Hand-over note, visit to the packaging-line builder

They sell bagging lines to feed and fertiliser mills, where two people still stack bags by hand. They want their own floor-standing palletizing robot arm, to build in a works with ordinary machine tools and a jobbing foundry nearby. They expect to sell 60 a year.

What it has to do:
- Carry 160 kg, gripper included, out to 3.2 m from its turning axis at about 1 m above the floor.
- Place bags anywhere from 1.5 to 2.7 m out, with the tool face 0.4 to 2.2 m above the floor, all round the robot.
- Keep the load level at all times and turn each bag to its place in the layer.
- Swing, lift and reach at 120°/s or more, and turn the bag at 250°/s.
- Return to a place within 2 mm, through two shifts a day.

What it must fit:
- Their grippers: ISO 9409-1-160-6-M10, 100 mm centring, with eight signals and one 8 mm air hose.
- A base within 1.5 by 1.2 m, bolted to the floor.
- Delivery by the mill's own fork truck: tines 150 by 50 mm, spread up to 1.3 m over their outsides. No more than 2.2 t.
- 400 V three-phase, 8 kVA. The control cabinet stands apart and is a separate job.

Surroundings: indoors, dust everywhere and some splashing at wash-down, so IP54. It works behind a fence, to ISO 10218-1.

Money: they want the arm, without cabinet and gripper, to cost no more than 30,000 euros in parts and shop time. Bought drives will take much of that. They would rather stock few kinds of spares than have the last bit of speed.

How it is built, and who supplies what, is open.

---

The payload alone puts 160 × 9.81 × 3.2 = 5.0 kN m on the turning axis, before the arm weighs anything. Every kilogram far out costs torque twice, in holding and in starting, so I keep the heavy things near the pedestal.

**Keeping a bag level without paying for it**

A bag needs three movements of place and one turn about the vertical. A six-axis arm could do it, but its wrist would need a powered tilt that holds at least 160 × 9.81 × 0.27 = 424 N m, with the flange 270 mm ahead of the wrist pivot. A drive like the one that turns the bag weighs 24 kg, and would hang at the end of a 1.4 m forearm. With the cost limit in mind I take four drives, and let links keep the flange level. One link runs from a lug on the turret to a plate at the elbow, a second from that plate to a horn on the wrist. Their short sides are 345 and 560 mm. Over the full ranges neither parallelogram comes nearer than 19° to folding flat.

The forearm's drive could sit at the elbow. Motor and reducer weigh 89 kg, which would add 89 × 9.81 × 1.25 = 1,090 N m to the lower arm at full lean. I put it on the shoulder line instead, opposite the lower arm's drive. It turns a 500 mm crank, and a push rod moves the forearm's 500 mm tail. The controller must keep crank and lower arm 22 to 158° apart.

The shoulder stands 360 mm ahead of the turning axis and 1,220 mm up. The lower arm is 1,250 mm and the forearm 1,400. With the arm 82° forward and the forearm 7.5° below level, the reach is 360 + 1,238 + 1,388 + 270 = 3,256 mm. The upper far corner of the stacking zone puts the wrist 2,402 mm from the shoulder, and the links allow 2,626.

**The weight on the shoulder**

At full lean, arm and payload weigh on axis 2 with about 5,800 N m, by my estimate. A 4.5 kW servo of 28.6 N m behind a 129:1 cycloidal reducer gives 28.6 × 129 × 0.85 = 3,140 N m continuously, so the arm needs help. A counterweight half a metre behind the shoulder would have to weigh some 900 kg to give 4,400 N m. A bigger motor would be another spare and would still run hot just holding.

I use springs. Three nested coils in a barrel pull on a pin 200 mm from the shoulder. Together they give 86 N/mm after 6 kN of preload. At full forward lean the rod is drawn out 188 mm: 6 + 0.086 × 188 = 22 kN, on a lever of 199 mm, makes 4,400 N m. With the arm nearly upright the pins are in line and the springs do nothing, which is right. The worst place is near 50° of lean, where 4,440 N m of weight less 1,720 of spring leaves about 2,700. That fits under 3,140.

Axis 3 gets the same motor and reducer. An iron counterweight on the crank brings its holding torque to an estimated 2,300 N m. On the flange, a 1.8 kW servo and a 57:1 reducer give 560 N m. A load of 160 kg, 0.8 by 0.6 m, has 13 kg m², so it is at full speed in under 0.2 s.

**A full circle, with cables through the middle**

An upright motor in the turret would take its cables round with it. I hang the third 4.5 kW motor in the pedestal, where its two cables stay still. Its 36-tooth pinion drives a 124-tooth gear round the centre, which feeds a hollow 37.34:1 reducer: 128.6:1 in all. A tube of 84 mm bore carries the other eight lines up the axis, clamped below so that their twist never reaches the plugs. The pinion is 76 mm over its teeth and its seal runs on 80, so the motor comes out downward with the pinion on.

Peak torque is 71 × 128.6 × 0.85 = 7,760 N m. I estimate 3,200 kg m² for the loaded arm at full reach, which gives 2.4 rad/s²: about a second to full speed, or two under the supply's cap. That peak is above the reducer's 4,900 N m rating, as the other drives' peaks are above theirs, so it is for starting and stopping only, and the supplier must confirm it, along with full speed, which is 23 rpm at the output.

A fixed stop would cost some of the circle by its own width. A lever that the turret's striker tips from one side to the other allows all of it. But full speed at full reach carries ½ × 3,200 × 2.44² = 9.5 kJ, and each of the stop's two blocks takes 0.3. A safe monitor in the cabinet must therefore slow the axis well before its end. The stop takes only the rest.

**Castings for sixty a year**

Steel moulds don't pay at 60 a year, and welded boxes would need jigs, long seams and stress relief before their reducer seats could be ground. Sand castings suit the foundry next door: draft, about 3 mm of stock on most machined faces, and cores for the hollow arms. The pedestal is cast iron with 12 mm walls. Turret, lower arm, crank and links are ductile iron, since the end buffers hit hard: the forward one must take 2.3 kJ. Forearm and wrist are aluminium A356, because their weight is farthest out.

Bearing seats that must share a line are ground in one holding. That takes a jig grinder with room for the turret, and the two gears need hobbing and case-hardening. These are hardly ordinary machine tools, so the buyer must say which of this work he can do and which goes out. The passive joints of arm and links turn on 42CrMo4 pins of 35, 50 and 65 mm, in pairs of taper-roller bearings set by shims or spacers, so that no play adds up towards the flange. Covers and cable brackets are laser-cut sheet.

Four welded pockets bolt to the pedestal for the fork truck. Their tubes are 175 by 95 mm inside, at 1,130 mm centres.

The wrist's three cables and air hose run inside the lower arm and forearm, with an open loop at each joint. A gland or clamp holds both ends of every loop.

**Putting it together**

The axis 1 drive is built on the bench and lowered into the pedestal. Turret and balancer barrel follow; a press closes the barrel's lid on the springs. Lower arm, crank and push rod are joined and hoisted between the turret's cheeks, then the shoulder reducers and motors go in from outside. The balancer's rod is screwed into its eye, and its nut takes over the preload. Counterweight, forearm, elbow plate, wrist and links come next, cables and the pedestal's covers last. Each axis has gauge-pin holes that line up at zero. Nobody may open the barrel's lid with the springs loaded. A 35 mm screw would let go after 17, with about 3.5 kN still behind the lid. So three of its twelve fixings are M8 studs, whose nuts let the lid back until the springs are slack. The longest spring measures 463 mm with the piston against the lid, and 550 when free. These 87 mm, 26 of lid and 7 of nut make 120, and the studs stand 132 out of the barrel, where nothing comes near them. The lid is stamped that their nuts come off last. Strong threadlocker holds the studs in the barrel, as one that turned out with a tight nut would let go after 18.

**Against the brief**

- Payload: met for holding torque, 2,700 and 2,300 N m against 3,140. The structure is to be tested under full load.
- Reach and stacking zone: met, 3.26 m and all four corners. Full circle: met, ±180°.
- Level load: met, by the links.
- Speed: met over most of the travel, 139°/s on the three main axes and 315°/s at the flange; missed on the way into the ends of the main axes, where the monitor slows them to 20°/s. On axis 1 that begins 85° before the end, and is below 120°/s for the last 85 × (120² − 20²) / (139² − 20²) = 63°. Missed too under the supply's cap: with a full load at full reach, axis 1 turns about 115° before it gets to 120°/s. Lifting a full load, axes 2 and 3 together reach about 57°/s, and axis 2 alone 105 at its worst lean. Will the buyer accept both?
- Return within 2 mm: to be tested. Two-shift life: not shown; fatigue of springs, castings and pins, and the hours of bearings and reducers, have to be worked out for the buyer's cycle, then tested.
- Gripper face: met for bolt circle, threads, 100 mm centring and rim, which is the standard's 200 mm. Signals and air: met, by a 7 mm cable for all eight and an 8 mm hose.
- Base: met, 1.33 by about 1.0 m over pockets and socket. It has eight 22 mm holes for floor bolts, whose pull in the mill's concrete is still to be calculated. Tines: met, 1.28 m over their outsides.
- Mass: met by estimate. I specify 1,900 kg; by rough densities the parts add up to about 1,950 of the 2,200 allowed, so the first one must be weighed.
- Supply: 400 V met. The motors are rated at 15.3 kW together, but starting axis 1 alone can take 71 N m × 314 rad/s = 22.3 kW, and lifting a full load with axes 2 and 3 at 120°/s can take (2,700 + 2,300) N m × 2.09 rad/s / 0.85 = 12.3 kW. So the controller caps what the drives draw together at 6.8 kW: 8 kVA × 0.9, with a choke in the cabinet's supply, less 0.4 for the controls. After the losses of drives and motors, 6.8 × 0.85 = 5.8 kW reach the shafts. 8 kVA is to be tested on a real cycle, and so is the time that the cap costs.
- IP54: not yet shown for motors, plugs, gearing, pivots and the spring barrel, which are sealed but need a dust and splash test, with motors and plugs ordered to that class; missed for the inside of the pedestal, which is open to the floor. Sealant closes the joints of the barrel's lid and end cap. An open vent would let dust into the barrel, so it breathes through a membrane in its end cap. That can be small: the rod's stroke moves 12.6 cm² × 18.8 cm = 0.24 litres of about 16, which shifts the pressure by 15 mbar at most. The pedestal's covers only keep splashes out. The pedestal needs a bottom plate and a grommet in its cable tube. How the plate is fixed and sealed has to be worked out, as the casting's lower edge is raw and the blocks under the fork pockets hang 18 mm below it; motor heat and cable twist must then be tested.
- ISO 10218-1: to be tested, together with the cabinet's safe monitor.
- Cost: not costed, so the 30,000 euros are open until drives and castings are quoted and shop time is added up. Four drives instead of six, three equal main motors, two equal shoulder reducers and sand castings serve it.

The weak spots are still open. The crank's forward buffer takes 0.7 kJ, less than half of that axis's full-speed energy, because the wrist leaves it little travel. So the stops of axes 1 and 3, and the lower arm's rear one, depend on the monitor. Until it is proven, the drives must be held to 20°/s: ½ × 3,200 × 0.35² = 0.2 kJ on axis 1.

The pedestal's bottom plate and grommet are not in the model that follows. Next:

1. Work out the pedestal's plate and grommet, and test heat and twist; release waits for them.
2. Prove the monitor, which holds it up too.
3. Get the buyer's answer on speed; release waits for that as well.
4. Before release too, settle cost, life, floor bolts and who grinds the seats and makes the gears.

design.py (build123d, millimetres) builds the pieces and their assembly, and ends with product, the parts list, where each made piece names the folder of its shop programs. Its other words: bodies: what moves as one, the first standing still; joins: how the copies of a body hold; joints: a tree, each at 0 in the pose drawn; stops: copies that meet at the end of a range; loops: pins that close a linkage; couples: gears, screws, belts and cables; springs: their two ends; cables: drawn only; order: each copy with the way it comes from, and how far; show: about six seconds of the product at work; stands: false if it is held, hung or bolted down; mounted: what a wall, door or bench holds; yearly: how many are made in a year; spec: the ratings, loads, sizes and flows of such a product; drives: what moves each axis; tools: tool points with their payload. Part 1 of 5:

FILE: design.py
"""Four-axis palletizing robot with three parallelograms: 160 kg at 3.2 m."""
import math
from collections import namedtuple
from contextlib import contextmanager
from functools import cache

from build123d import *


def polar(length, angle, start=(0, 0)):
    """A point (x, z) in the plane of the arms; the angle rises from +x, the robot's rear."""
    return start[0] + length * math.cos(math.radians(angle)), start[1] + length * math.sin(math.radians(angle))


def plus(a, b):
    return a[0] + b[0], a[1] + b[1]


# ---- Skeleton
SHOULDER = (-360, 1220)
LOWER_ARM, FOREARM, FOREARM_DIP = 1250, 1400, 7.5
CRANK, CRANK_ANGLE = 500, 14
TAIL = polar(CRANK, CRANK_ANGLE)  # crank and forearm tail
LUG = polar(345, 19)  # turret lug and rear corner of the elbow plate
HORN = polar(560, 143)  # top corner of the elbow plate and wrist horn
REACH = polar(FOREARM, 180 + FOREARM_DIP)
TOP = (0, LOWER_ARM)
ELBOW = plus(SHOULDER, TOP)
WRIST = plus(ELBOW, REACH)
WRIST_OFFSET, TOOL_DROP = 270, 238
TRUNNION, BALANCER_Y = (325, 1215), -70
LEVER = polar(200, -11)  # balancer pin on the lower arm
AXIS_2, AXIS_3 = (-45, 90), (-15.5 - FOREARM_DIP, 120 - FOREARM_DIP)  # working ranges

# ---- Foundry and machining
DRAFT, STOCK, LEAD_IN, EDGE_BREAK = 1.5, 3, 1, 0.4
PLAY, CLOSE, GUIDE_PLAY = 0.04, 0.02, 0.2  # on diameters: slip fits, registers and sliding cones (H6/g5), and spigots that only guide
TIGHT, SNUG = 0.04, 0.02  # interference of the cups of taper-roller bearings, and of all other bearing rings
TOOLING_HOLE = 6.6  # the large castings are screwed down through these for machining
PITCH = {3: 0.5, 4: 0.7, 5: 0.8, 6: 1, 8: 1.25, 10: 1.5, 12: 1.75, 16: 2, 20: 2.5, 30: 1.5}
CLEARANCE = {3: 3.4, 4: 4.5, 5: 5.5, 6: 6.6, 8: 9, 10: 11, 12: 13.5, 16: 17.5, 20: 22}
HEAD = {3: (5.5, 2.5), 4: (7, 3), 5: (8.5, 4), 6: (10, 5), 8: (13, 6), 10: (16, 8), 12: (18, 10), 16: (24, 14), 20: (30, 17)}  # ISO 4762: head, key
FINE = 1.5  # pitch of the piston rod's threads
BONDED_SEAL = {8: (8.7, 14, 1), 12: (12.7, 19, 1.5)}
MASTER = 12  # reamed holes across each axis take a gauge pin when it stands at 0; two more locate the pedestal on the floor

# ---- Passive pivots: a headed pin in the parent, and two taper-roller bearings back to back on a rib in the eye.
# A retainer on the pin's end clamps both cones on a shim ring, which is chosen for the preload
Bearing = namedtuple("Bearing", "name bore outer width small big grams")
Retainer = namedtuple("Retainer", "d t circle screw_l")
Pivot = namedtuple("Pivot", "name bearing collar seal shoulder retainer eye_d eye_w parent cap_d circle screw screws")
TAPER_35, TAPER_50 = Bearing("33007", 35, 62, 21, 46, 55, 260), Bearing("33010", 50, 80, 24, 63, 72, 450)
TAPER_65 = Bearing("32013", 65, 100, 23, 82, 91, 630)
LINK = Pivot("Link", TAPER_35, 42, (42, 62, 7), 10, Retainer(46, 6, 22, 20), 98, 66, 50, 92, 78, 6, 4)
ROD = Pivot("Rod", TAPER_50, 58, (58, 80, 8), 12, Retainer(62, 8, 34, 25), 126, 80, 54, 116, 99, 8, 6)
PIVOT_GAP, RIB, CAP_RIM, CAP_CROWN, END_GAP = 5, 3, 6, 12, 0.5

# ---- Planes of the links, in y
LOWER_LINK_Y, ROD_Y = -280, 123  # inner face of the lower link's eyes, near face of the push rod's
UPPER_REAR_Y, UPPER_FRONT_Y = -197, -170  # inner faces of the upper link's eyes
PLATE_HUB_Y = -172
CRANK_NEAR = ROD_Y + ROD.eye_w + PIVOT_GAP
CRANK_FAR = CRANK_NEAR + ROD.parent
ARM_HALF, ARM_HUB_Y, JOURNAL_Y, PILOT = 180, -153, 150, 6
FORK_INSIDE, HUB_HALF = 115, 110

# ---- Servo motors with brake and absolute encoder
Plug = namedtuple("Plug", "name d length rating")
POWER_PLUG, WRIST_PLUG, ENCODER_PLUG = Plug("Power plug", 40, 48, "630 V 70 A"), Plug("Wrist power plug", 23, 31, "630 V 30 A"), Plug("Encoder plug", 17, 31, "12 poles")
Motor = namedtuple("Motor", "name square flange spigot circle screw collar shaft shaft_l key draw_bolt stator brake length cap plug grams")
MAIN_MOTOR = Motor("Main motor", 180, 18, 114.3, 200, 12, 12, 35, 79, (10, 8, 50), 70, 135, 172, 236, 115, POWER_PLUG, (13500, 5500, 4000, 1000))
WRIST_MOTOR = Motor("Wrist motor", 130, 12, 110, 145, 8, 5, 22, 55, (6, 6, 32), 60, 130, 166, 216, 80, WRIST_PLUG, (6000, 2200, 1900, 500))
MOTOR_SPIGOT_H = 4

# ---- Cycloidal reducers, z = 0 on the output face
Reducer = namedtuple("Reducer", "name body flange_d flange circle screw screws ends output length bolt bolts bolt_circle hub motor_face seal")
SHOULDER_REDUCER = Reducer("Shoulder reducer", 328, 370, (73, 108), 350, 12, 16, (20, 116), 250, 122, 16, 12, 200, 50, 158, (50, 68, 8))
WRIST_REDUCER = Reducer("Wrist reducer", 190, 222, (12, 65), 206, 8, 16, (12, 84), 160, 84, 10, 6, 124, 35, 143, (35, 52, 7))
CHEEK_RING_D, CHEEK_RING_W, CHEEK = 412, 70, 32
NEAR_OUTPUT_Y, FAR_OUTPUT_Y = ARM_HUB_Y + PILOT, CRANK_FAR - PILOT
NEAR_CHEEK_Y, FAR_CHEEK_Y = NEAR_OUTPUT_Y - SHOULDER_REDUCER.flange[1], FAR_OUTPUT_Y + SHOULDER_REDUCER.flange[1]
RING_D, RING_BORE, RING_T, RING_SINK = 385, 256, 24, 7
RING_RELIEF = 1  # over the cheek, so that the ring bears on the reducer's flange alone
MOTOR_PLATE_D, MOTOR_PLATE_CIRCLE = 296, 278
DOWEL, DOWEL_L = 10, 24
DIAMOND_SHANK, DIAMOND_D, DIAMOND_LAND, DIAMOND_W = DOWEL + SNUG, 9.9, 2.5, 7  # a diamond pin's p6 shank, and its head: over the lands, their width, across the relief
DIAMOND_L, DIAMOND_ROOM = 26, 0.5  # it is trapped between the floors of its two blind holes
GREASE_WAY, GREASE_ANGLES = 8, (-30, 90, 210)  # through a shoulder reducer's carrier, between its screws

# ---- Axis 1
PEDESTAL_TOP, CASE_TOP, TURRET_Z = 645, 665, 785
CASE_D, CASE_SPIGOT, CASE_CIRCLE, CASE_FLOOR, MOTOR_1_Z = 604, 534, 566, 585, 545
NECK_D, NECK_FLANGE_D, NECK_FLANGE_T, NECK_SPIGOT, NECK_CIRCLE = 450, 510, 22, 440, 482
NECK_OUTPUT_D, NECK_BORE, NECK_BOLT_CIRCLE = 390, 138, 310
MODULE, WHEEL_TEETH, PINION_TEETH, BACKLASH = 2, 124, 36, 0.1
MOTOR_1_X = -MODULE * (WHEEL_TEETH + PINION_TEETH) / 2
WHEEL_Z, WHEEL_W, WHEEL_BORE, WHEEL_CIRCLE = 601, 24, 112, 165
PINION_Z, PINION_L, PINION_W, PINION_NECK, PINION_LAND = 557, 74, 32, 64, 16
PINION_CAP, SMALL_O_RING = (53, 6), 45
PINION_SEAL = (80, 100, 10)  # wider than the teeth, so that the motor comes out downward with its pinion; it is pressed in, and renewed, from below
WHEEL_BEARING, TUBE_SEAL = (130, 165, 18), (95, 125, 12)
TUBE_D, TUBE_BORE, TUBE_COLLAR, TUBE_BOTTOM = 100, 84, 106, 535
FLOOR_T = 40

# ---- Pedestal
PEDESTAL_FRONT, PEDESTAL_HALF, PEDESTAL_REAR, PEDESTAL_WALL = -328, 330, 542, 12
REAR_RADIUS, REAR_LEAN, BAND_Z, BAND_STEP = 760, 9, (150, 530), 7
LEDGES, LEDGE_Y, LEDGE_Z, FOOT_X, FOOT = ((-381, -60), (205, 546)), (290, 388), (38, 66), (-215, 385), (120, 54)
RECESS_Y, RECESS_FRONT, RECESS_Z, RECESS_WALL = 308, -145, (172, 531), 17
Cover = namedtuple("Cover", "name w h r t rim screw across up")
SIDE_COVER = Cover("Side", 450, 332, 36, 3, 28, 6, 3, 3)
PANEL = Cover("Panel", 380, 238, 20, 5, 26, 6, 3, 3)
BATTERY_COVER = Cover("Battery", 200, 84, 10, 2, 18, 5, 2, 3)
ARM_COVER = Cover("Arm", 160, 180, 18, 4, 22, 6, 2, 2)
FOREARM_COVER = Cover("Forearm", 200, 76, 14, 3, 18, 5, 2, 2)
INLET_COVER = Cover("Inlet", 100, 100, 14, 3, 18, 5, 2, 2)  # carries a gland, wherever the loom enters or leaves an arm
GASKET_T, GASKET_GAP, SPACER_D = 3, 2, 10  # closed-cell foam; the screws clamp each cover on spacer rings
FORK_X, FORK_L = (-325, 490), 108
FORK_TUBE, FORK_TUBE_Y, FORK_FOOT_Y, FORK_FOOT_T, FORK_SCREW_Y = (200, 120, 12.5, 20), 565, (336, 505), 25, (352, 400)
FORK_PAD_L, FORK_PAD_Y, FORK_PAD_Z, SILL = 124, 420, 20, (40, 170)  # the sill (width, inner end in y) leads a pocket's moment into the end wall
GUSSET_T, GUSSET_X, LIFTING_EYE_T = 12, 42, 15
ANCHOR_SPAN, ANCHOR_Y, ANCHOR_D = 56, 360, 22

# A block takes 0.3 kJ; the safe monitor (see the electrics) lets the loaded arm bring 0.2 at most. Struck harder, the lever trips the overrun switch, and after
# 34 of travel its head lands on the bracket's steel. It then lies flat against the striker's cone, 20 deep in its way, and holds 150 kN, seven times the drive's peak.
STOP_R, STOP_HALF, STOP_CHEEK, STOP_ANGLE, STOP_INSIDE = 346, 95, (104, 15), (75, 90, 11), 52
STOP_PIVOT_H, STOP_PIN, STOP_SWING, STOP_LEVER_T, STOP_HUB, STOP_TIP, STOP_HEAD = 23, (20, 80), 25, 50, 36, 112, 36
STOP_BLOCK, STOP_BLOCK_H, STOP_SCREW_Y, STOP_DOWEL_Y, STOP_DOWEL = (50, 40, 40), 57, 66, 38, (16, 28)
STRIKER_D, STRIKER_OUT, STRIKER_IN, STRIKER_CONE, STRIKER_BOSS = 40, 44, 60, (16, 20), (96, 76)  # its tip stands low enough to keep hold of the lever
SWITCH_D, SWITCH_L, SWITCH_H = 12, 50, 76  # it looks through the front cheek at the lever, and loses it when that is pushed far into a block

# ---- Cable glands. A locknut holds each in its plate, and its cap squeezes a split grommet onto the cables. One clamps each end of each loop.
Gland = namedtuple("Gland", "name grommet thread bore flats")
GLAND, LOOM_GLAND = Gland("Gland", "Grommet", 50, 40, 55), Gland("Loom gland", "Loom grommet", 75, 62, 85)
GLAND_TAIL, GLAND_COLLAR, GLAND_NECK, GLAND_H, GLAND_LIP, GLAND_PLAY = 12, 6, 22, 32, 3, 0.5
GRIP = 0.4  # the holes of grommets and clamps are so much under their cables' size

# ---- Elbow, wrist and balancer
ELBOW_COLLAR, ELBOW_NEAR_Y, ELBOW_FAR_Y, ELBOW_HEAD = 80, -165, 190, (140, 120)
WRIST_HALF, WRIST_HEAD, HUB_SEAT = 152, (146, 124), 13
ELBOW_SEAL, WRIST_SEAL = (80, 100, 10), (58, 80, 8)
WRIST_OUTPUT_Z, WRIST_BASE_D = -208, 288
TOOL_D, TOOL_CIRCLE, TOOL_BORE = 200, 160, 100  # ISO 9409-1-160-6-M10
CRANK_BEARING, JOURNAL_FLANGE, JOURNAL_CIRCLE = (100, 150, 24), (162, 20), 138
BARREL_D, BARREL_BORE, BARREL_REAR, BARREL_SEAT, BARREL_NOSE, BARREL_BOSS = 280, 244, 214, -280, -326, 150
LID_D, LID_T, LID_CIRCLE, END_CAP_D, END_CAP_T, END_CAP_CIRCLE = 286, 26, 263, 212, 18, 190
PISTON_ROD_D, PISTON_D, PISTON_T, EYE_SHANK, EYE_THREAD = 40, 236, 25, 95, (30, 34)
# The guide tube carries the rod in two bushes, with a grease chamber between them and a wiper in front.
GUIDE_D, GUIDE_BORE, GUIDE_SEAT, GUIDE_L, GUIDE_COLLAR, BUSH, WIPER = 60, 42, 66, 250, (76, 54), (40, 44, 30), (40, 50, 7)
# Wire, outside, active coils, free length. Together 86 N/mm and 6 kN of preload; about 600 MPa each at the full stroke of 188.
# Their ends are ground, they are shot-peened and preset, and the middle one is left-handed. Each is centred on a step of its own at both ends.
SPRING_FITTED, SPRING_STEP, SPRINGS = 450, 8, {"Outer": (22, 234, 7, 550), "Middle": (18, 176, 9, 510), "Inner": (14, 126, 12.5, 490)}
BALL_JOINT, BALL_INNER_W, BALL_D = (35, 55, 20), 25, 47  # GE 35 UK-2RS: sealed, needs no grease, and takes the barrel's side load
TRUNNION_SHANK, TRUNNION_HEAD, EAR_OUTSIDE = 40, (82, 66), 187

# ---- End stops of axes 2 and 3. A buffer is met just past the working range, and gives 10 or more before any other two pieces touch.
# Forward, where the load's weight helps, the arm's buffer takes the 2.3 kJ of full speed over 31, with 150 kN. The crank's takes 0.7 kJ over the 13 that the wrist leaves it.
# A striking face is (x, z, the angle at which it looks) about the shoulder, on a link that stands at 0.
BUFFER, ARM_BUFFER, CRANK_BUFFER, OVERRUN = (100, 50, 24), (120, 80, 80), (120, 60, 40), 1
BUFFER_BACK, HEAVY_BACK, SPUR_LEAD = 5, 8, 60  # their steel backs; the crank's buffer stands so much further out than the arm's
ARM_FRONT, ARM_HEEL, CRANK_BELLY = (-182, 230, 183.5), (*polar(248, -44), -134), (680, -55.5, -70)
CLOSED = 17  # between crank and lower arm, where the push rod's eye meets its buffer

NEAR, FAR, UP, DOWN, REAR, FRONT = (0, -1, 0), (0, 1, 0), (0, 0, 1), (0, 0, -1), (1, 0, 0), (-1, 0, 0)


# ---- Places: a spot is a Location whose z points out of the face that it lies on
def spot(point, out):
    return Plane(point, x_dir=(0, 1, 0) if abs(out[0]) > 0.5 else (1, 0, 0), z_dir=out).location


def side(at, y, out):
    return spot((at[0], y, at[1]), out)


def origin(at):
    return Location((at[0], 0, at[1]))


def lifted(at, height):
    return [lifted(a, height) for a in at] if isinstance(at, list) else at * Location((0, 0, height))


def flipped(at):
    return [flipped(a) for a in at] if isinstance(at, list) else at * Location((0, 0, 0), (180, 0, 0))


def circle_of(at, d, count, start=0):
    return [at * Location((*polar(d / 2, start + 360 * k / count), 0)) for k in range(count)]


def points_on(at, points):
    return [at * Location((u, v, 0)) for u, v in points]


def outward(at):
    return Plane(at).z_dir


def radial(at, r, angle):
    """A spot on a rim round at's axis."""
    return at * Location((0, 0, 0), (0, 0, angle)) * Location((r, 0, 0), (0, 90, 0))


def swung(face, angle):
    x, z, looks = face
    return *polar(math.hypot(x, z), math.degrees(math.atan2(z, x)) + angle), looks + angle


def beside(face, across, out=0):
    return polar(across, face[2] + 90, polar(out, face[2], face[:2]))


# ---- Sketches and cast bodies
def rounded(corners):
    """A face through corners (u, v, radius)."""
    if sum(a[0] * b[1] - a[1] * b[0] for a, b in zip(corners, [*corners[1:], corners[0]])) < 0:
        corners = corners[::-1]
    points, edges, arcs = [Vector(u, v) for u, v, _ in corners], [], []
    for k, (_, _, r) in enumerate(corners):
        here = points[k]
        back, on = (points[k - 1] - here).normalized(), (points[(k + 1) % len(points)] - here).normalized()
        half = math.radians(back.get_angle(on)) / 2
        arcs.append((here + back * (r / math.tan(half)), here + (back + on).normalized() * (r / math.sin(half) - r), here + on * (r / math.tan(half))))
    for k, arc in enumerate(arcs):
        edges.append(Edge.make_line(arcs[k - 1][2], arc[0]))
        if corners[k][2]:
            edges.append(Edge.make_three_point_arc(*arc))
    face = Face(Wire(edges))
    return face if face.normal_at().Z > 0 else -face


def oblong(w, h, r, at=(0, 0)):
    return rounded([(at[0] + u * w / 2, at[1] + v * h / 2, r) for u, v in ((-1, -1), (1, -1), (1, 1), (-1, 1))])


def disc(at, d):
    return Face(Wire.make_circle(d / 2, Plane((*at, 0))))


def tapered(face, at, height, edge=0, draft=DRAFT):
    """A face that stands on a spot and rises with draft; its top edge is rounded."""
    with BuildPart() as body:
        extrude(face, height, dir=UP, taper=draft)
        if edge:
            fillet(body.faces().sort_by(Axis.Z)[-1].edges(), edge)
    return body.solid().moved(at)


def slab(face, parting, *ends, edge=0, draft=DRAFT):
    """A face in the plane of the arms, drawn from the parting to one or two ends in y."""
    halves = []
    for end in ends:
        half = tapered(face, side((0, 0), parting, NEAR), abs(end - parting), edge, draft)
        halves.append(half if end < parting else half.mirror(Plane.XZ.offset(-parting)))
    return halves[0].fuse(*halves[1:]).solid() if halves[1:] else halves[0]


def chamfered(points):
    """A half section (r, z) or (r, z, chamfer) as plain points."""
    out = []
    for k, p in enumerate(points):
        for other in (points[k - 1], points[(k + 1) % len(points)]) if len(p) > 2 else ():
            share = p[2] / math.dist(p[:2], other[:2])
            out.append((p[0] + (other[0] - p[0]) * share, p[1] + (other[1] - p[1]) * share))
        out += [p] * (len(p) == 2)
    return out


def turned(points, at=Location()):
    """A half section revolved about z."""
    with BuildPart() as body:
        revolve(Face(Wire.make_polygon([(r, 0, z) for r, z in chamfered(points)])), Axis.Z)
    return body.solid().moved(at)


def ring(bore, d, z0, z1, at=Location()):
    return turned([(bore / 2, z0), (d / 2, z0), (d / 2, z1), (bore / 2, z1)], at)


def cast_hole(at, d, parting, y0, y1):
    """A hole that both halves of the mould form; it is narrowest at the parting."""
    slope = math.tan(math.radians(DRAFT + 0.5))
    near, far = parting - y0 + 1, y1 - parting + 1
    return turned([(0, -near), (d / 2 + near * slope, -near), (d / 2, 0), (d / 2 + far * slope, far), (0, far)], side(at, parting, FAR))


# ---- Machined features. Each piece lists its own, and its programs are worked out from that list.
Cut = namedtuple("Cut", "kind spots d depth inner pitch arc", defaults=[360])


def feature(kind):
    return lambda spots, d, depth, inner=0, pitch=0: Cut(kind, spots if isinstance(spots, list) else [spots], d, depth, inner, pitch or PITCH.get(d))


faced = feature("face")  # a flat of diameter d; depth is the height that is cleared above it
spigot = feature("spigot")  # the same round a register of diameter inner
bored = feature("bore")  # a seat with a lead-in
trued = feature("ground bore")  # a register beyond the boring head's size, or in line with another: jig-ground in one holding
stepped = feature("step")  # a further bore under a seat
sunk = feature("counterbore")
drilled = feature("hole")
ducted = feature("duct")  # a blind drilled hole: a way for grease, or a pilot
reamed = feature("ream")
tapped = feature("tap")
tapped_through = feature("through tap")


def broken(at, d, start=0, arc=360):
    """The edge break on the rim of a faced boss, all round or where the rim stands free."""
    return Cut("edge", [at * Location((0, 0, 0), (0, 0, start))], d, EDGE_BREAK, 0, None, arc)


def boss_rim(at, d, parting, draft=DRAFT, **part):
    """The same on a boss that is d across at the parting."""
    return broken(at, d - 2 * abs(at.position.Y - parting) * math.tan(math.radians(draft)), **part)


def cutter(cut):
    r, depth = cut.d / 2, cut.depth
    if cut.kind in ("face", "spigot"):
        return ring(cut.inner, cut.d, 0, depth)
    if cut.kind in ("bore", "ground bore"):
        return turned([(0, 0), (r + LEAD_IN, 0), (r, -LEAD_IN), (r, -depth), (0, -depth)])
    if cut.kind == "edge":
        return Solid.revolve(Face(Wire.make_polygon([(r - 2 * depth, 0, depth), (r + depth, 0, -2 * depth), (r + depth, 0, depth)])), cut.arc, Axis.Z)
    if cut.kind == "duct":
        return turned([(0, 0), (r, 0), (r, -depth), (0, -depth - point_of(cut.d))])
    if cut.kind in ("tap", "ream"):
        core, bottom = pilot_hole(cut)
        mouth = [(r + EDGE_BREAK, 0), (r, -EDGE_BREAK)] if cut.kind == "ream" else [(r, 0)]
        return turned([(0, 0), *mouth, (r, -depth), (core / 2, -depth), (core / 2, -bottom), (0, -bottom - point_of(core))])
    return ring(0, cut.d, -depth, 0)


def pilot_hole(cut):
    """Drill and full-diameter depth under a thread or a reamed hole."""
    if cut.kind == "ream":
        return cut.d - 0.2, cut.depth + 0.5
    return round(cut.d - cut.pitch + 0.01, 1), cut.depth + 3 * cut.pitch


def point_of(drill):
    return drill / 2 / math.tan(math.radians(59))


def machine(cuts):
    add([tool.moved(at) for cut in cuts for tool in [cutter(cut)] for at in cut.spots], mode=Mode.SUBTRACT)


def cap_screws(p, at):
    return circle_of(at, p.circle, p.screws, 180 / p.screws)


def eye_cuts(p, at):
    """The eye of a pivot; at lies on its inner face and points to the cap."""
    top, b = lifted(at, p.eye_w), p.bearing
    rib = p.shoulder + b.width
    return [faced([top, flipped(at)], p.eye_d + 4, STOCK + 1), trued(top, b.outer - TIGHT, p.eye_w - rib - RIB), trued(flipped(at), b.outer - TIGHT, rib),
            stepped(lifted(at, rib + RIB), b.big, RIB + 0.5), tapped(cap_screws(p, top), p.screw, 2 * p.screw + 2)]


def stack(p):
    """From the eye's inner face to the retainer."""
    return p.shoulder + 2 * p.bearing.width + RIB


def cap_reach(p):
    return p.eye_w - stack(p) - 1


def head_seat(p, at):
    return flipped(lifted(at, -PIVOT_GAP - p.parent))


def parent_cuts(p, at, seat_d, over=STOCK + 1):
    """The seat of a pivot's pin in the piece that carries it."""
    seat = head_seat(p, at)
    return [faced(seat, seat_d, over), bored(seat, p.collar, p.parent + 0.5), tapped(cap_screws(p, seat), p.screw, 2 * p.screw + 2)]


def parent_face(p, at, d):
    return faced(lifted(at, -PIVOT_GAP), d, STOCK + 1)


def eye_body(p, at, y, way, parting):
    """A cast eye whose inner face lies at y, and the hole through it."""
    y0, y1 = sorted((y - way * STOCK, y + way * (p.eye_w + STOCK)))
    return slab(disc(at, p.eye_d), parting, y0, y1), cast_hole(at, p.bearing.big - 11, parting, y0, y1)


def eye_rims(p, at, parting):
    return [boss_rim(face, p.eye_d, parting) for face in (lifted(at, p.eye_w), flipped(at))]


def cover_screws(c, at):
    w, h = c.w - c.rim, c.h - c.rim
    pull = 0.3 * max(c.r - c.rim / 2, 0)
    grid = [(2 * i / (c.across - 1) - 1, 2 * j / (c.up - 1) - 1) for i in range(c.across) for j in range(c.up)]
    return points_on(at, [(u * (w / 2 - pull * abs(v)), v * (h / 2 - pull * abs(u))) for u, v in grid if max(abs(u), abs(v)) == 1])


def cover_window(c):
    return oblong(c.w - 2 * c.rim, c.h - 2 * c.rim, max(c.r - c.rim / 2, 8))


def cover_pad(c, at, depth):
    """The pad under a cover, which widens towards its root."""
    root = oblong(c.w + 4 + 2 * depth * math.tan(math.radians(3)), c.h + 4 + 2 * depth * math.tan(math.radians(3)), c.r + 5)
    return tapered(root, lifted(at, -depth), depth, draft=3)


def cover_opening(c, at, depth):
    return tapered(cover_window(c), lifted(at, -depth), depth + 20, draft=1)


def cover_cuts(c, at):
    return tapped(cover_screws(c, at), c.screw, 2 * c.screw)


def motor_screws(m, at):
    return circle_of(at, m.circle, 4, 45)


# ---- Pedestal
def rear_spot(z, proud):
    """A spot on the pedestal's leaning back."""
    lean = math.radians(REAR_LEAN)
    return spot((PEDESTAL_REAR + proud - z * math.tan(lean), 0, z), (math.cos(lean), 0, math.sin(lean)))


def rear_round(inset):
    axis = Location((PEDESTAL_REAR - REAR_RADIUS, 0, 0), (0, -REAR_LEAN, 0)) * Location((0, 0, 0), (0, 0, 180))
    return ring(0, 2 * (REAR_RADIUS * math.cos(math.radians(REAR_LEAN)) - inset), -300, 1000, axis)


SIDE_SEATS = [side((92, sum(RECESS_Z) / 2), way[1] * RECESS_Y, way) for way in (NEAR, FAR)]
PANEL_SEAT, PANEL_WALL, BATTERY_SEAT = rear_spot(345, 8), 18, rear_spot(588, BAND_STEP + 3)
CASE_SEAT = spot((0, 0, PEDESTAL_TOP), UP)
CASE_SCREWS = circle_of(CASE_SEAT, CASE_CIRCLE, 12, 15)
FORK_SEATS = [Location((x, 0, LEDGE_Z[1]), (0, 0, turn)) for turn in (180, 0) for x in FORK_X]
FORK_SCREWS = [(u, y) for u in (-18, 18) for y in FORK_SCREW_Y]
CASE_DOWEL = CASE_SEAT * Location((0, -CASE_CIRCLE / 2, 0))
STOP_SEAT, STOP_BRIDGE = spot((STOP_R, 0, PEDESTAL_TOP), UP), 28
STOP_SCREWS, STOP_DOWELS, STOP_FLATS = (points_on(STOP_SEAT, [(0, -y), (0, y)]) for y in (STOP_SCREW_Y, STOP_DOWEL_Y, STOP_HALF / 2))
SWITCH_GLAND = spot((335, 140, PEDESTAL_TOP + STOCK), UP)
TRAY_DEPTH, TRAY_LUG_T, TRAY_SCREWS = 26, 14, [(u, 6) for u in (-69, 69)]  # the backup board's tray lies on two lugs in the window
TRAY_SEAT = lifted(BATTERY_SEAT, -TRAY_DEPTH)
EARTH_SEAT = spot((LEDGES[1][0] + 85, ANCHOR_Y, LEDGE_Z[1]), UP)  # for the site's protective conductor
FEET = [spot((x, way * ANCHOR_Y, 0), DOWN) for x in FOOT_X for way in (-1, 1)]
ANCHORS = [spot((x + u * ANCHOR_SPAN / 2, way * ANCHOR_Y, LEDGE_Z[1]), UP) for x in FOOT_X for u in (-1, 1) for way in (-1, 1)]
LOCATORS = [spot((x, way * ANCHOR_Y, LEDGE_Z[1]), UP) for x, way in zip(FOOT_X, (-1, 1))]


def fork_pads():
    """The blocks under the fork pockets, and their sills along the end walls."""
    (width, end), root, rear, half = SILL, LEDGE_Y[0] + 20, PEDESTAL_REAR - 20, FORK_PAD_L / 2 - 5
    sills = [[(PEDESTAL_FRONT, end, 8), (PEDESTAL_FRONT + width, end, 20), (FORK_X[0] + half, root, 0), (PEDESTAL_FRONT, root, 0)],
             [(rear - width, end, 20), (rear, end, 8), (rear - 20, root, 0), (FORK_X[1] - half, root, 0)]]
    pads = []
    for x, sill in zip(FORK_X, sills):
        for way in (-1, 1):
            with BuildPart() as pad:
                at, height = Location((0, 0, FORK_PAD_Z)), LEDGE_Z[1] - FORK_PAD_Z
                add(tapered(oblong(FORK_PAD_L, FORK_PAD_Y - LEDGE_Y[0], 14, (x, way * (FORK_PAD_Y + LEDGE_Y[0]) / 2)), at, height, draft=2))
                fillet(pad.faces().sort_by(Axis.Z)[0].edges(), 3)
                add(tapered(rounded([(u, way * v, r) for u, v, r in sill]), at, height, draft=2))
            pads.append(pad.solid())
    return pads


def tray_frame():
    return tapered(oblong(216, 102, 20, (0, -3)), flipped(lifted(TRAY_SEAT, 10)), TRAY_LUG_T + 10, 6, 5)


def tray_way():
    """Through the frame: wide for the tray's leg, and narrow between the lugs."""
    half = [(80, -23, 6), (80, -10, 6), (60, -10, 6), (60, 22, 6)]
    return tapered(rounded([*half, *[(-u, v, r) for u, v, r in half[::-1]]]), lifted(TRAY_SEAT, -TRAY_LUG_T - 4), TRAY_LUG_T + 8, draft=1)


def pedestal_box(inset, z0, z1, corner, edge):
    with BuildPart() as box:
        x0, x1 = PEDESTAL_FRONT + inset, PEDESTAL_REAR + 100
        add(tapered(oblong(x1 - x0, 2 * (PEDESTAL_HALF - inset), 0, ((x0 + x1) / 2, 0)), Location((0, 0, z0)), z1 - z0, draft=1.05))
        fillet(box.faces().sort_by(Axis.Z)[-1].edges().sort_by(Axis.X)[0], corner)
        rims = [e for e in box.edges() if abs(e.center().Y) > 200 and e.center().Z > z0 + 1 and e.center().X < 400]
        fillet(rims, edge)
    return box.solid()


@cache
def pedestal_room():
    """The pedestal's inside, open to the floor."""
    with BuildPart() as room:
        add(pedestal_box(PEDESTAL_WALL, -60, PEDESTAL_TOP - PEDESTAL_WALL, 96, 16))
        add(rear_round(PEDESTAL_WALL), mode=Mode.INTERSECT)
        add([ring(0, CASE_D + 30, PEDESTAL_TOP - 40, PEDESTAL_TOP), *fork_pads(), tray_frame()], mode=Mode.SUBTRACT)
        # pad under the swinging stop, and the bridge that leads its load into the rear wall
        add([tapered(oblong(110, 2 * STOP_HALF, 20, (-18, 0)), flipped(STOP_SEAT), 40), tapered(oblong(220, 300, 20, (10, 0)), flipped(STOP_SEAT), STOP_BRIDGE, 8, 20)], mode=Mode.SUBTRACT)
        for seat in SIDE_SEATS:
            add(tapered(oblong(730, 400, 50, (110, 0)), flipped(lifted(seat, 30)), 30 + RECESS_WALL, draft=10), mode=Mode.SUBTRACT)
        add(ring(0, CASE_SPIGOT - 2 * STOCK, PEDESTAL_TOP - 50, PEDESTAL_TOP + 40))
        add(tapered(oblong(PANEL.w - 16, PANEL.h - 16, PANEL.r), lifted(PANEL_SEAT, -PANEL_WALL - 40), 40, 5, 3))  # cores out the flat pad on the curved back
    return room.solid()


@cache
def pedestal_body():
    with BuildPart() as body:
        box = pedestal_box(0, LEDGE_Z[0], PEDESTAL_TOP + STOCK, 110, 30)
        add(box)
        add(rear_round(-BAND_STEP), mode=Mode.INTERSECT)
        add(Solid.make_box(400, 800, BAND_Z[1] - BAND_Z[0], Plane((300, -400, BAND_Z[0]))) - rear_round(0), mode=Mode.SUBTRACT)
        add(turned([(0, 500), (CASE_D / 2 + 3, 500), (CASE_D / 2, PEDESTAL_TOP + STOCK), (0, PEDESTAL_TOP + STOCK)]))
        recess = rounded([(RECESS_FRONT, RECESS_Z[0], 45), (600, RECESS_Z[0], 45), (600, RECESS_Z[1], 45), (RECESS_FRONT, RECESS_Z[1], 45)])
        add([slab(recess, way * (PEDESTAL_HALF + 1), way * RECESS_Y, edge=3, draft=8) for way in (-1, 1)], mode=Mode.SUBTRACT)
        add([cover_pad(PANEL, PANEL_SEAT, 40), cover_pad(BATTERY_COVER, BATTERY_SEAT, 18)])
        ledges = [oblong(x1 - x0, LEDGE_Y[1] - LEDGE_Y[0], 14, ((x0 + x1) / 2, way * sum(LEDGE_Y) / 2)) for x0, x1 in LEDGES for way in (-1, 1)]
        add([tapered(ledge, Location((0, 0, LEDGE_Z[0])), LEDGE_Z[1] - LEDGE_Z[0], 3, 3) for ledge in ledges])
        add(fork_pads())
        add([tapered(oblong(*FOOT, 20), lifted(at, -LEDGE_Z[0]), LEDGE_Z[0] + STOCK, 8, 3) for at in FEET])
    return body.solid()


def pedestal_openings():
    return [*[cover_opening(SIDE_COVER, seat, 30) for seat in SIDE_SEATS], cover_opening(PANEL, PANEL_SEAT, 70), cover_opening(BATTERY_COVER, BATTERY_SEAT, TRAY_DEPTH) + tray_way()]


@cache
def pedestal_casting():
    with BuildPart() as casting:
        add(pedestal_body())
        add(pedestal_room(), mode=Mode.SUBTRACT)
        add(pedestal_openings(), mode=Mode.SUBTRACT)
    return casting.solid()


PEDESTAL_TOOLING = [spot((x, way * (ANCHOR_Y + 10), LEDGE_Z[1]), UP) for x in (*FORK_X, LEDGES[0][1] - 40, LEDGES[1][0] + 40) for way in (-1, 1)]
TOP_TOOLING = [at for turn in (30, 60) for at in circle_of(lifted(CASE_SEAT, STOCK), CASE_CIRCLE, 4, turn)]
PEDESTAL_CUTS = [
    drilled(PEDESTAL_TOOLING + TOP_TOOLING, TOOLING_HOLE, LEDGE_Z[1] - FORK_PAD_Z), drilled(ANCHORS, ANCHOR_D, LEDGE_Z[1]), faced(FEET, FOOT[0] + 10, STOCK + 1), reamed(LOCATORS, MASTER, LEDGE_Z[1] + 1),
    faced(CASE_SEAT, CASE_D + 8, STOCK + 1), faced(STOP_FLATS, 136, STOCK + 1), bored(CASE_SEAT, CASE_SPIGOT, 40), broken(CASE_SEAT, CASE_D, 142, 76),
    tapped(CASE_SCREWS, 16, 26), tapped(EARTH_SEAT, 8, 18), tapped_through(STOP_SCREWS, 16, 40), reamed(CASE_DOWEL, DOWEL, DOWEL_L / 2 + 1),
    reamed(STOP_DOWELS, STOP_DOWEL[0], STOP_DOWEL[1] - STOP_ANGLE[2] + 1), tapped_through(SWITCH_GLAND, 12, STOP_BRIDGE + STOCK, pitch=FINE), tapped_through(points_on(TRAY_SEAT, TRAY_SCREWS), 6, TRAY_LUG_T),
    tapped_through([at for seat in FORK_SEATS for at in points_on(seat, FORK_SCREWS)], 16, LEDGE_Z[1] - FORK_PAD_Z),
    *[cover_cuts(SIDE_COVER, seat) for seat in SIDE_SEATS], cover_cuts(PANEL, PANEL_SEAT), cover_cuts(BATTERY_COVER, BATTERY_SEAT)]


def make_pedestal():
    with BuildPart() as part:
        add(pedestal_casting())
        machine(PEDESTAL_CUTS)
    return part.part


# ---- Gear case of axis 1
NECK_SEAT, MOTOR_1_SEAT = spot((0, 0, CASE_TOP), UP), spot((MOTOR_1_X, 0, MOTOR_1_Z), DOWN)
NECK_SCREWS = circle_of(NECK_SEAT, NECK_CIRCLE, 24, 7.5)
CASE_FLOOR_SEAT, CASE_WEB = spot((0, 0, CASE_FLOOR), UP), (MOTOR_1_Z + 8, MOTOR_1_Z + 26)
CASE_PORTS = [spot((40, way * 170, CASE_WEB[0]), DOWN) for way in (-1, 1)]  # grease inlet and drain
PINION_WAY, PINION_SEAL_Z = spot((MOTOR_1_X, 0, CASE_WEB[1] + 10), UP), PINION_Z + 2
PINION_SEAL_SEAT = lifted(MOTOR_1_SEAT, -MOTOR_SPIGOT_H - 1)
WEEP_HOLE = spot((MOTOR_1_X - MAIN_MOTOR.square / 2 - 5, 0, MOTOR_1_Z + MOTOR_SPIGOT_H + 1), FRONT)  # drains the room between seal and motor
ZERO_1 = (0, CASE_CIRCLE / 2)
LUG_SEAT = spot((150, -110, CASE_WEB[0]), DOWN)  # earth
LOOM_SEAT, LOOM_SCREWS = spot((170, 0, CASE_WEB[0]), DOWN) * Location((0, 0, 0), (0, 0, -90)), [(u, 0) for u in (-38, 38)]


@cache
def gear_case_casting():
    low, high, wall = PEDESTAL_TOP - STOCK, CASE_TOP + STOCK, NECK_SPIGOT / 2 - STOCK
    with BuildPart() as casting:
        add(turned([(TUBE_D / 2 + 1, MOTOR_1_Z + 1), (74, MOTOR_1_Z + 1), (80, CASE_WEB[0]), (wall + 14, CASE_WEB[0], 8), (wall + 17, PEDESTAL_TOP - 32), (CASE_SPIGOT / 2 + STOCK - 1, PEDESTAL_TOP - 15),
                    (CASE_SPIGOT / 2 + STOCK, low), (CASE_D / 2, low), (CASE_D / 2 - 1, high), (wall, high), (wall - 3, CASE_WEB[1], 8),
                    (102, CASE_WEB[1], 4), (100, CASE_FLOOR + STOCK), (TUBE_D / 2 + 3, CASE_FLOOR + STOCK)]))
        pad = tapered(oblong(MAIN_MOTOR.square + 10, MAIN_MOTOR.square + 10, 48), lifted(MOTOR_1_SEAT, -88), 88 + STOCK)
        add(pad - ring(0, 2 * wall + 8, CASE_WEB[0] + 4, CASE_TOP))
        add(tapered(oblong(175, 190, 40, (MOTOR_1_X + 4, 0)), Location((0, 0, CASE_WEB[1] - 2)), 12, 3, 5) & ring(190, 2 * wall + 10, 0, CASE_TOP))
    return casting.solid()


GEAR_CASE_CUTS = [
    tapped_through(CASE_PORTS, 10, CASE_WEB[1] - CASE_WEB[0]),
    faced(NECK_SEAT, CASE_D + 4, STOCK + 1, NECK_SPIGOT - 12), trued(NECK_SEAT, NECK_SPIGOT, 22), faced(CASE_FLOOR_SEAT, 206, STOCK + 1),
    trued(CASE_FLOOR_SEAT, WHEEL_BEARING[1] + CLOSE, WHEEL_BEARING[2]), stepped(lifted(CASE_FLOOR_SEAT, -WHEEL_BEARING[2]), WHEEL_BEARING[1] - 13, 1),
    bored(lifted(CASE_FLOOR_SEAT, -WHEEL_BEARING[2] - 1), TUBE_SEAL[1], TUBE_SEAL[2] + 1), bored(PINION_WAY, PINION_SEAL[0] + 8, PINION_WAY.position.Z - PINION_SEAL_Z),
    spigot(flipped(CASE_SEAT), CASE_D + 4, 16, CASE_SPIGOT - GUIDE_PLAY), faced(MOTOR_1_SEAT, 236, STOCK + 1),
    trued(MOTOR_1_SEAT, MAIN_MOTOR.spigot, MOTOR_SPIGOT_H + 1), bored(PINION_SEAL_SEAT, PINION_SEAL[1], PINION_SEAL_Z + PINION_SEAL[2] - PINION_SEAL_SEAT.position.Z), drilled(WEEP_HOLE, 5, 48),
    reamed(flipped(CASE_DOWEL), DOWEL, DOWEL_L / 2 + 1), reamed(points_on(NECK_SEAT, [ZERO_1]), MASTER, 14),
    drilled(lifted(CASE_SCREWS, CASE_TOP - PEDESTAL_TOP), CLEARANCE[16], CASE_TOP - PEDESTAL_TOP), tapped(NECK_SCREWS, 12, 22),
    tapped(motor_screws(MAIN_MOTOR, MOTOR_1_SEAT), MAIN_MOTOR.screw, 20), tapped([LUG_SEAT, *points_on(LOOM_SEAT, LOOM_SCREWS)], 6, 10.5),
    broken(NECK_SEAT, CASE_D - 2), broken(flipped(CASE_SEAT), CASE_D)]


def make_gear_case():
    with BuildPart() as part:
        add(gear_case_casting())
        machine(GEAR_CASE_CUTS)
    return part.part


# ---- Turret
FLOOR_TOP = TURRET_Z + FLOOR_T
LINK_FOOT = plus(SHOULDER, LUG)
CHEEK_FRONT = [(-476, 1070, 20), (-478, 982, 30), (-378, TURRET_Z, 14)]
NEAR_CHEEK = [*CHEEK_FRONT, (335, TURRET_Z, 10), (412, 1306, 72), (175, 1250, 240), (40, 1305, 60), (-15, 1385, 45), (-110, 1320, 40), (-250, 1350, 20)]
RIM_X, RIM_TOP, CORNER_BLEND = 292, 862, 40
FAR_NOSE = [(-516, 1130, 0), (-556, 988, 70), (-606, 958, 8), (-603, 921, 8), CHEEK_FRONT[-1]]  # holds the shelf of the buffers
FAR_CHEEK = [*FAR_NOSE, (RIM_X, TURRET_Z, 6), (RIM_X, RIM_TOP, 6), (-15, RIM_TOP, 150), (-95, 1290, 90), (-265, 1400, 20)]
FAR_EAR = [(190, TURRET_Z + 10, 0), (335, TURRET_Z + 10, 0), (407, 1287, 70), (258, 1287, 70)]
NEAR_WINDOWS = [[(-368, 932, 12), (-268, 940, 12), (-252, 846, 12), (-330, 844, 12)], [(-204, 982, 14), (-146, 1002, 14), (-88, 848, 14), (-172, 838, 14)],
                [(-4, 990, 14), (160, 1046, 14), (48, 872, 18)], [(-42, 1133, 21), (76, 1190, 21), (56, 1231, 21), (-62, 1174, 21)]]
FAR_WINDOWS = [[(-345, 975, 16), (-235, 985, 16), (-235, 860, 16), (-320, 860, 16)], [(-195, 1000, 24), (-130, 1000, 24), (-80, 860, 24), (-195, 860, 14)]]
NEAR_INSIDE, FAR_INSIDE, FAR_EAR_Y = NEAR_CHEEK_Y + CHEEK, FAR_CHEEK_Y - CHEEK, BALANCER_Y + EAR_OUTSIDE - 2
CHEEK_SEATS = [side(SHOULDER, NEAR_CHEEK_Y, NEAR), side(SHOULDER, FAR_CHEEK_Y, FAR)]
TRUNNION_SEATS = [side(TRUNNION, BALANCER_Y + way[1] * EAR_OUTSIDE, way) for way in (NEAR, FAR)]
TURRET_PIVOT = side(LINK_FOOT, LOWER_LINK_Y, NEAR)
TURRET_SEAT, FLOOR_SEAT = spot((0, 0, TURRET_Z), DOWN), spot((0, 0, FLOOR_TOP), UP)
TURRET_BOLTS = circle_of(FLOOR_SEAT, NECK_BOLT_CIRCLE, 18, 10)
TURRET_DOWEL = spot((-NECK_BOLT_CIRCLE / 2, 0, TURRET_Z + PILOT), DOWN)
STRIKER = spot((-STOP_R, 0, TURRET_Z), DOWN)
ZERO_2, ZERO_3, ZERO_BOSS = (-15, 246), (235, -84), 30
CRANK_MID, LEVER_Y = (CRANK_NEAR + CRANK_FAR) / 2, BALANCER_Y + LINK.eye_w / 2 + PIVOT_GAP
ARM_STOP_Y, HEEL_STOP_Y, STOP_POST_W, STOP_WEB_W = 85, -5, 56, 26
FRONT_STOP, REAR_STOP, FLOOR_STOP = ((*plus(SHOULDER, face[:2]), face[2]) for face in (
    swung(ARM_FRONT, AXIS_2[1] + OVERRUN), swung(ARM_HEEL, AXIS_2[0] - OVERRUN), swung(CRANK_BELLY, AXIS_3[0] - OVERRUN)))


def buffer_seat(face, y, size=BUFFER):
    """Where a buffer stands that touches a striking face."""
    (x, z), (u, w) = beside(face, 0, size[2]), polar(-1, face[2])
    return Plane((x, y, z), x_dir=(w, 0, -u), z_dir=(u, 0, w)).location


TURRET_BUFFERS = [buffer_seat(REAR_STOP, HEEL_STOP_Y), buffer_seat(FLOOR_STOP, CRANK_MID)]
# A shelf on the front wall carries both forward buffers, and hands their loads to the cheeks. Its sizes run from the arm's buffer
SHELF_SEAT, SHELF_T = buffer_seat(FRONT_STOP, 0, ARM_BUFFER), 24
SHELF = [(150, NEAR_INSIDE, 0), (114, NEAR_INSIDE, 0), (-46, 20, 30), (-46, 110, 120), (-126, 196, 14), (-126, 274, 14), (-14, FAR_INSIDE, 0), (150, FAR_INSIDE, 0)]
SHELF_FILLET = 30
SHELF_RIBS = {ARM_STOP_Y - 32: -40, ARM_STOP_Y + 32: -40, CRANK_MID: -120}  # y, and where each begins
HEAVY_BUFFERS = {"Arm buffer": SHELF_SEAT * Location((0, ARM_STOP_Y, 0), (0, 0, 90)), "Crank buffer": SHELF_SEAT * Location((-SPUR_LEAD, CRANK_MID, 0))}
BUFFER_SCREWS = [(u, 0) for u in (-32, 32)]
CLAMP_SEAT, CLAMP, CLAMP_SCREWS = spot((-215, 85, FLOOR_TOP), UP), (24, 110, 36), [(0, v) for v in (-45, 45)]
TWIN_SEATS, TWIN_SCREWS = [spot((x, y, FLOOR_TOP), UP) for x, y in ((-305, -165), (-292, 272))], [(u, 0) for u in (-32, 32)]
GREASE_OUTLET = spot((0, -90, FLOOR_TOP), UP)


def prism(corners, y0, y1):
    with BuildPart() as body:
        extrude(rounded(corners).moved(side((0, 0), y1, NEAR)), y1 - y0, dir=NEAR)
    return body.solid()


def on_shelf(u, height=0):
    at = (SHELF_SEAT * Location((u, 0, height))).position
    return at.X, at.Z


def stop_shelf():
    """The shelf on its ribs, and the post behind it that takes the arm's heel."""
    with BuildPart() as shelf:
        extrude(rounded(SHELF).moved(SHELF_SEAT), SHELF_T, dir=-outward(SHELF_SEAT))
        for y, u in SHELF_RIBS.items():
            add(prism([(*on_shelf(u, -4), 0), (*on_shelf(u, -SHELF_T - 10), 10), (-378, TURRET_Z + 8, 0), (*on_shelf(140, -4), 0)], y - STOP_WEB_W / 2, y + STOP_WEB_W / 2))
        for y, way, start in ((NEAR_INSIDE, 1, 114), (FAR_INSIDE, -1, 30)):
            r = SHELF_FILLET
            cove = rounded([(y - way * 4, -4, 0), (y + way * (r + 1), -4, 0), (y + way * (r + 1), 0, 0), (y, 0, r), (y, r + 1, 0), (y - way * 4, r + 1, 0)])
            extrude(cove.moved(SHELF_SEAT * Plane.YZ.offset(start).location), 150 - start, dir=Plane(SHELF_SEAT).x_dir)
        rear = beside(REAR_STOP, 0, BUFFER[2])[0]
        post = [(*on_shelf(80, -4), 0), (rear - 34, 1025, 12), (rear, 1025, 2), (rear, 918, 4), (-425, 918, 0)]
        web = [(-420, 925, 0), (rear - 4, 925, 0), (rear + 44, FLOOR_TOP - 2, 0), (-380, FLOOR_TOP - 2, 0)]
        add([prism(outline, HEEL_STOP_Y - w / 2, HEEL_STOP_Y + w / 2) for outline, w in ((post, STOP_POST_W), (web, STOP_WEB_W))])
    return shelf.solid()


def corner_blend(corner):
    """What the blend between the slanted corner and the rear wall takes away."""
    foot, top = (Vector(x, 0, z) for x, z, _ in NEAR_CHEEK[3:5])
    rear = Plane(foot, z_dir=Vector(FAR).cross(top - foot))
    across = Plane(corner.intersect(rear).position, x_dir=rear.z_dir, z_dir=corner.z_dir.cross(rear.z_dir))
    waste = rounded([(0, 40, 0), (0, 0, CORNER_BLEND), (*polar(40, -90 - corner.z_dir.get_angle(rear.z_dir)), 0), (20, -40, 0), (20, 40, 0)])
    with BuildPart() as blend:
        extrude(waste.moved(across.location), 2000, both=True)
    return blend.solid()

@cache
def turret_casting():
    corner = Plane((144, NEAR_CHEEK_Y, TURRET_Z), z_dir=(Vector(190, 80, 0).cross(Vector(245, 0, 371))))
    behind = lambda depth: Solid.make_box(1600, 1600, 400, corner.offset(-depth)).translate(-800 * (corner.x_dir + corner.y_dir))
    with BuildPart() as casting:
        add(slab(rounded(NEAR_CHEEK), NEAR_INSIDE, NEAR_CHEEK_Y, edge=5, draft=2))
        add(slab(rounded(FAR_CHEEK), FAR_INSIDE, FAR_CHEEK_Y - 1, edge=5, draft=2))
        # floor with its front wall
        add(prism([(-376, TURRET_Z, 14), (RIM_X - 2, TURRET_Z, 0), (RIM_X - 2, RIM_TOP - 2, 5), (RIM_X - 28, RIM_TOP - 2, 5), (RIM_X - 30, FLOOR_TOP, 10), (-370, FLOOR_TOP, 20), (*on_shelf(154), 4), (*on_shelf(114), 0)], NEAR_INSIDE, FAR_INSIDE))
        # rear wall, its slanted corner, and the cradle of the balancer
        add(prism([(RIM_X - 18, TURRET_Z, 0), (335, TURRET_Z, 10), (387, 1137, 0), (355, 1137, 0)], NEAR_INSIDE, FAR_EAR_Y - CHEEK))
        add(prism([(60, TURRET_Z, 0), (320, TURRET_Z, 0), (375, 1137, 0), (60, 1137, 0)], NEAR_INSIDE, -100) & behind(30))
        add(prism([(190, TURRET_Z, 0), (335, TURRET_Z, 10), *FAR_EAR[2:]], FAR_EAR_Y - CHEEK, FAR_EAR_Y))
        half = FAR_EAR_Y - CHEEK - BALANCER_Y
        cradle = rounded([(BALANCER_Y - half, 1400, 0), (BALANCER_Y - half, 1060, 60), (BALANCER_Y - half + 22, 910, 112), (BALANCER_Y + half - 22, 910, 112), (BALANCER_Y + half, 1060, 60), (BALANCER_Y + half, 1400, 0)])
        extrude(cradle.moved(Plane.YZ.offset(100).location), 400, dir=REAR, mode=Mode.SUBTRACT)
        add(behind(0), mode=Mode.SUBTRACT)
        add(corner_blend(corner), mode=Mode.SUBTRACT)
        # seats of the buffers, and lugs for the gauge pin
        add(stop_shelf())
        ends = [beside(FLOOR_STOP, across, BUFFER[2]) for across in (-BUFFER[0] / 2 - 4, BUFFER[0] / 2 + 1)]
        add(prism([*[(*end, 2) for end in ends], (ends[1][0], FLOOR_TOP - 2, 0), (ends[0][0] - 6, FLOOR_TOP - 2, 0)], CRANK_MID - BUFFER[1] / 2 - 3, CRANK_MID + BUFFER[1] / 2 + 1))
        x, z = plus(SHOULDER, ZERO_2)
        lug = rounded([(x - 46, z - 66, 8), (x + 56, z - 66, 8), (x + 34, z + 24, 10), (x - 32, z + 24, 10)])
        add(slab(lug, NEAR_INSIDE, NEAR_CHEEK_Y, edge=5, draft=2))
        add(slab(lug, FAR_INSIDE, FAR_CHEEK_Y - 1, edge=5, draft=2))  # on both lugs the casting stands level while its underside is milled
        add([slab(disc(plus(SHOULDER, ZERO_3), 42), FAR_INSIDE + 2, CRANK_FAR + 12, edge=3, draft=4), tapered(disc(ZERO_1, 42), lifted(FLOOR_SEAT, -2), ZERO_BOSS + 2, 3, 4)])
        # reducer rings and pivot bosses
        for seat in CHEEK_SEATS:
            r, lip, flange = CHEEK_RING_D / 2, SHOULDER_REDUCER.body / 2 - STOCK, SHOULDER_REDUCER.flange_d / 2 - STOCK
            ledge = SHOULDER_REDUCER.flange[0] - SHOULDER_REDUCER.flange[1]
            add(turned([(0, STOCK), (r - 1.2, STOCK, 2), (r, -CHEEK), (r - 1.4, -CHEEK_RING_W, 4), (0, -CHEEK_RING_W)], seat))
            add(turned([(0, 5), (flange, 5), (flange - 1.2, ledge + STOCK), (lip - 1.2, ledge + STOCK), (lip, -CHEEK_RING_W - 1), (0, -CHEEK_RING_W - 1)], seat), mode=Mode.SUBTRACT)
        add(slab(disc(LINK_FOOT, LINK.eye_d + 6), NEAR_INSIDE, LOWER_LINK_Y + PIVOT_GAP - STOCK, draft=2))
        add(tapered(disc((0, 0), STRIKER_BOSS[0]), flipped(STRIKER), STRIKER_BOSS[1], 10, 3))
        add([tapered(disc((0, 0), TRUNNION_HEAD[0] + 6), lifted(seat, -4), 4 + STOCK, draft=5) for seat in TRUNNION_SEATS])
        # pads for the bolts and the cable tube; the recess for the reducer is relieved in the middle
        add([ring(NECK_BOLT_CIRCLE - 38, NECK_BOLT_CIRCLE + 38, -2, STOCK, FLOOR_SEAT), ring(0, TUBE_COLLAR + 8, -2, STOCK, FLOOR_SEAT)])
        recess, relief = NECK_OUTPUT_D / 2 - STOCK, NECK_BOLT_CIRCLE / 2 - 22
        add(turned([(0, -1), (recess, -1), (recess, PILOT - STOCK), (relief, PILOT - STOCK), (relief - 4, PILOT + 3), (TUBE_D / 2 - STOCK, PILOT + 3), (TUBE_D / 2 - STOCK, FLOOR_T + 5), (0, FLOOR_T + 5)],
                   flipped(TURRET_SEAT)), mode=Mode.SUBTRACT)
        add([slab(rounded(w), NEAR_CHEEK_Y - 1, NEAR_INSIDE + 1, draft=3) for w in NEAR_WINDOWS], mode=Mode.SUBTRACT)
        add([slab(rounded(w), FAR_CHEEK_Y + 1, FAR_INSIDE - 1, draft=3) for w in FAR_WINDOWS], mode=Mode.SUBTRACT)
    return casting.solid()


def cheek_cuts(seat):
    r = SHOULDER_REDUCER
    ledge = lifted(seat, r.flange[0] - r.flange[1])
    return [faced(seat, CHEEK_RING_D + 4, STOCK + 1), bored(seat, r.flange_d + 1, r.flange[1] - r.flange[0]), trued(ledge, r.body, CHEEK_RING_W - r.flange[1] + r.flange[0]),
            tapped(circle_of(ledge, r.circle, r.screws), r.screw, 22)]


def trunnion_screws(seat):
    return circle_of(seat, TRUNNION_HEAD[1], 4, 45)


TURRET_DRAINS = [spot((x, y, FLOOR_TOP), UP) for x, y in ((-260, -120), (-320, -60), (-320, 150), (-260, 230), (-130, 250), (20, 240), (130, 240), (210, 170), (235, 60), (235, -40))]
CHEEK_TOOLING = [side(at, NEAR_CHEEK_Y, NEAR) for at in ((0, 920), (180, 980), (-30, 1040), (170, 1120), (180, 1200), (-20, 1260))]
TURRET_CUTS = [
    drilled(TURRET_DRAINS, TOOLING_HOLE, FLOOR_T), drilled(CHEEK_TOOLING, TOOLING_HOLE, CHEEK), ducted(STRIKER, 25, STRIKER_IN + 1),
    trued(TURRET_SEAT, NECK_OUTPUT_D, PILOT), bored(STRIKER, STRIKER_D, STRIKER_IN), faced(FLOOR_SEAT, NECK_BOLT_CIRCLE + 42, STOCK + 1, NECK_BOLT_CIRCLE - 42),
    faced(FLOOR_SEAT, TUBE_COLLAR + 12, STOCK + 1), bored(FLOOR_SEAT, TUBE_D, FLOOR_T - PILOT - 2),
    *cheek_cuts(CHEEK_SEATS[0]), *cheek_cuts(CHEEK_SEATS[1]), parent_face(LINK, TURRET_PIVOT, LINK.eye_d + 10), *parent_cuts(LINK, TURRET_PIVOT, LINK.cap_d + 3),
    faced(TRUNNION_SEATS, TRUNNION_HEAD[0] + 8, STOCK + 1), bored(TRUNNION_SEATS, TRUNNION_SHANK, CHEEK + 2),
    tapped([at for seat in TRUNNION_SEATS for at in trunnion_screws(seat)], 6, 14),
    drilled(TURRET_BOLTS, CLEARANCE[16], FLOOR_T - PILOT), reamed(TURRET_DOWEL, DOWEL, DOWEL_L / 2 + 1), tapped_through(GREASE_OUTLET, 10, FLOOR_T - PILOT - 3),
    reamed(spot((*ZERO_1, FLOOR_TOP + ZERO_BOSS), UP), MASTER, FLOOR_T + ZERO_BOSS + 1), reamed(side(plus(SHOULDER, ZERO_2), NEAR_CHEEK_Y, NEAR), MASTER, CHEEK + 1),
    reamed(side(plus(SHOULDER, ZERO_3), FAR_CHEEK_Y, FAR), MASTER, FAR_CHEEK_Y - CRANK_FAR - 11),
    tapped([at for seat in HEAVY_BUFFERS.values() for at in points_on(seat, BUFFER_SCREWS)], 8, 15),
    tapped([*[at for seat in TURRET_BUFFERS for at in points_on(seat, BUFFER_SCREWS)], *points_on(CLAMP_SEAT, CLAMP_SCREWS), *[at for seat in TWIN_SEATS for at in points_on(seat, TWIN_SCREWS)]], 6, 16),
    broken(CHEEK_SEATS[0], CHEEK_RING_D - 2, 34, 46), broken(CHEEK_SEATS[0], CHEEK_RING_D - 2, 106, 130), broken(CHEEK_SEATS[1], CHEEK_RING_D - 2),
    boss_rim(lifted(TURRET_PIVOT, -PIVOT_GAP), LINK.eye_d + 6, NEAR_INSIDE, 2), *[boss_rim(seat, TRUNNION_HEAD[0] + 6, lifted(seat, -4).position.Y, 5) for seat in TRUNNION_SEATS]]


def make_turret():
    with BuildPart() as part:
        add(turret_casting())
        machine(TURRET_CUTS)
    return part.part


# ---- Lower arm, about the shoulder
ARM_WALL, FORK_FLOOR, EAR_INSIDE, FOOT_STEP_D = 11, LOWER_ARM - 115, 130, 424
ARM_RING_T = 42  # the ring that takes the reducer's screws
ARM_OUTLINE = [(-160, -146, 140), (172, -146, 140), (32, 400, 900), (54, 800, 3000), (108, LOWER_ARM + 100, 94), (-84, LOWER_ARM + 100, 94), (-164, 820, 2200), (-194, 400, 2200)]
ARM_INSIDE = [(-149, -135, 129), (158, -135, 129), (21, 400, 911), (43, 800, 3000), (73, FORK_FLOOR - 14, 24), (-106, FORK_FLOOR - 14, 24), (-153, 820, 2100), (-183, 400, 2100)]
ARM_SEAT, JOURNAL_SEAT = side((0, 0), ARM_HUB_Y, NEAR), side((0, 0), JOURNAL_Y, FAR)
LEVER_PIVOT = side(LEVER, BALANCER_Y + LINK.eye_w / 2, NEAR)
ELBOW_SEATS = [side(TOP, ELBOW_NEAR_Y, NEAR), side(TOP, ELBOW_FAR_Y, FAR)]


def arm_back(x, y, z, rise):
    return spot((x, y, z), (math.cos(math.radians(rise)), 0, math.sin(math.radians(rise))))


ARM_COVER_SEAT = arm_back(54, 0, 625, -3)
ARM_DRAFT, ROD_STOP = 1.1, polar(CRANK, 90 - CLOSED, (-ROD.eye_d / 2 - BUFFER[2], 0))
ROD_STOP_Y = ROD_Y + BUFFER[1] / 2
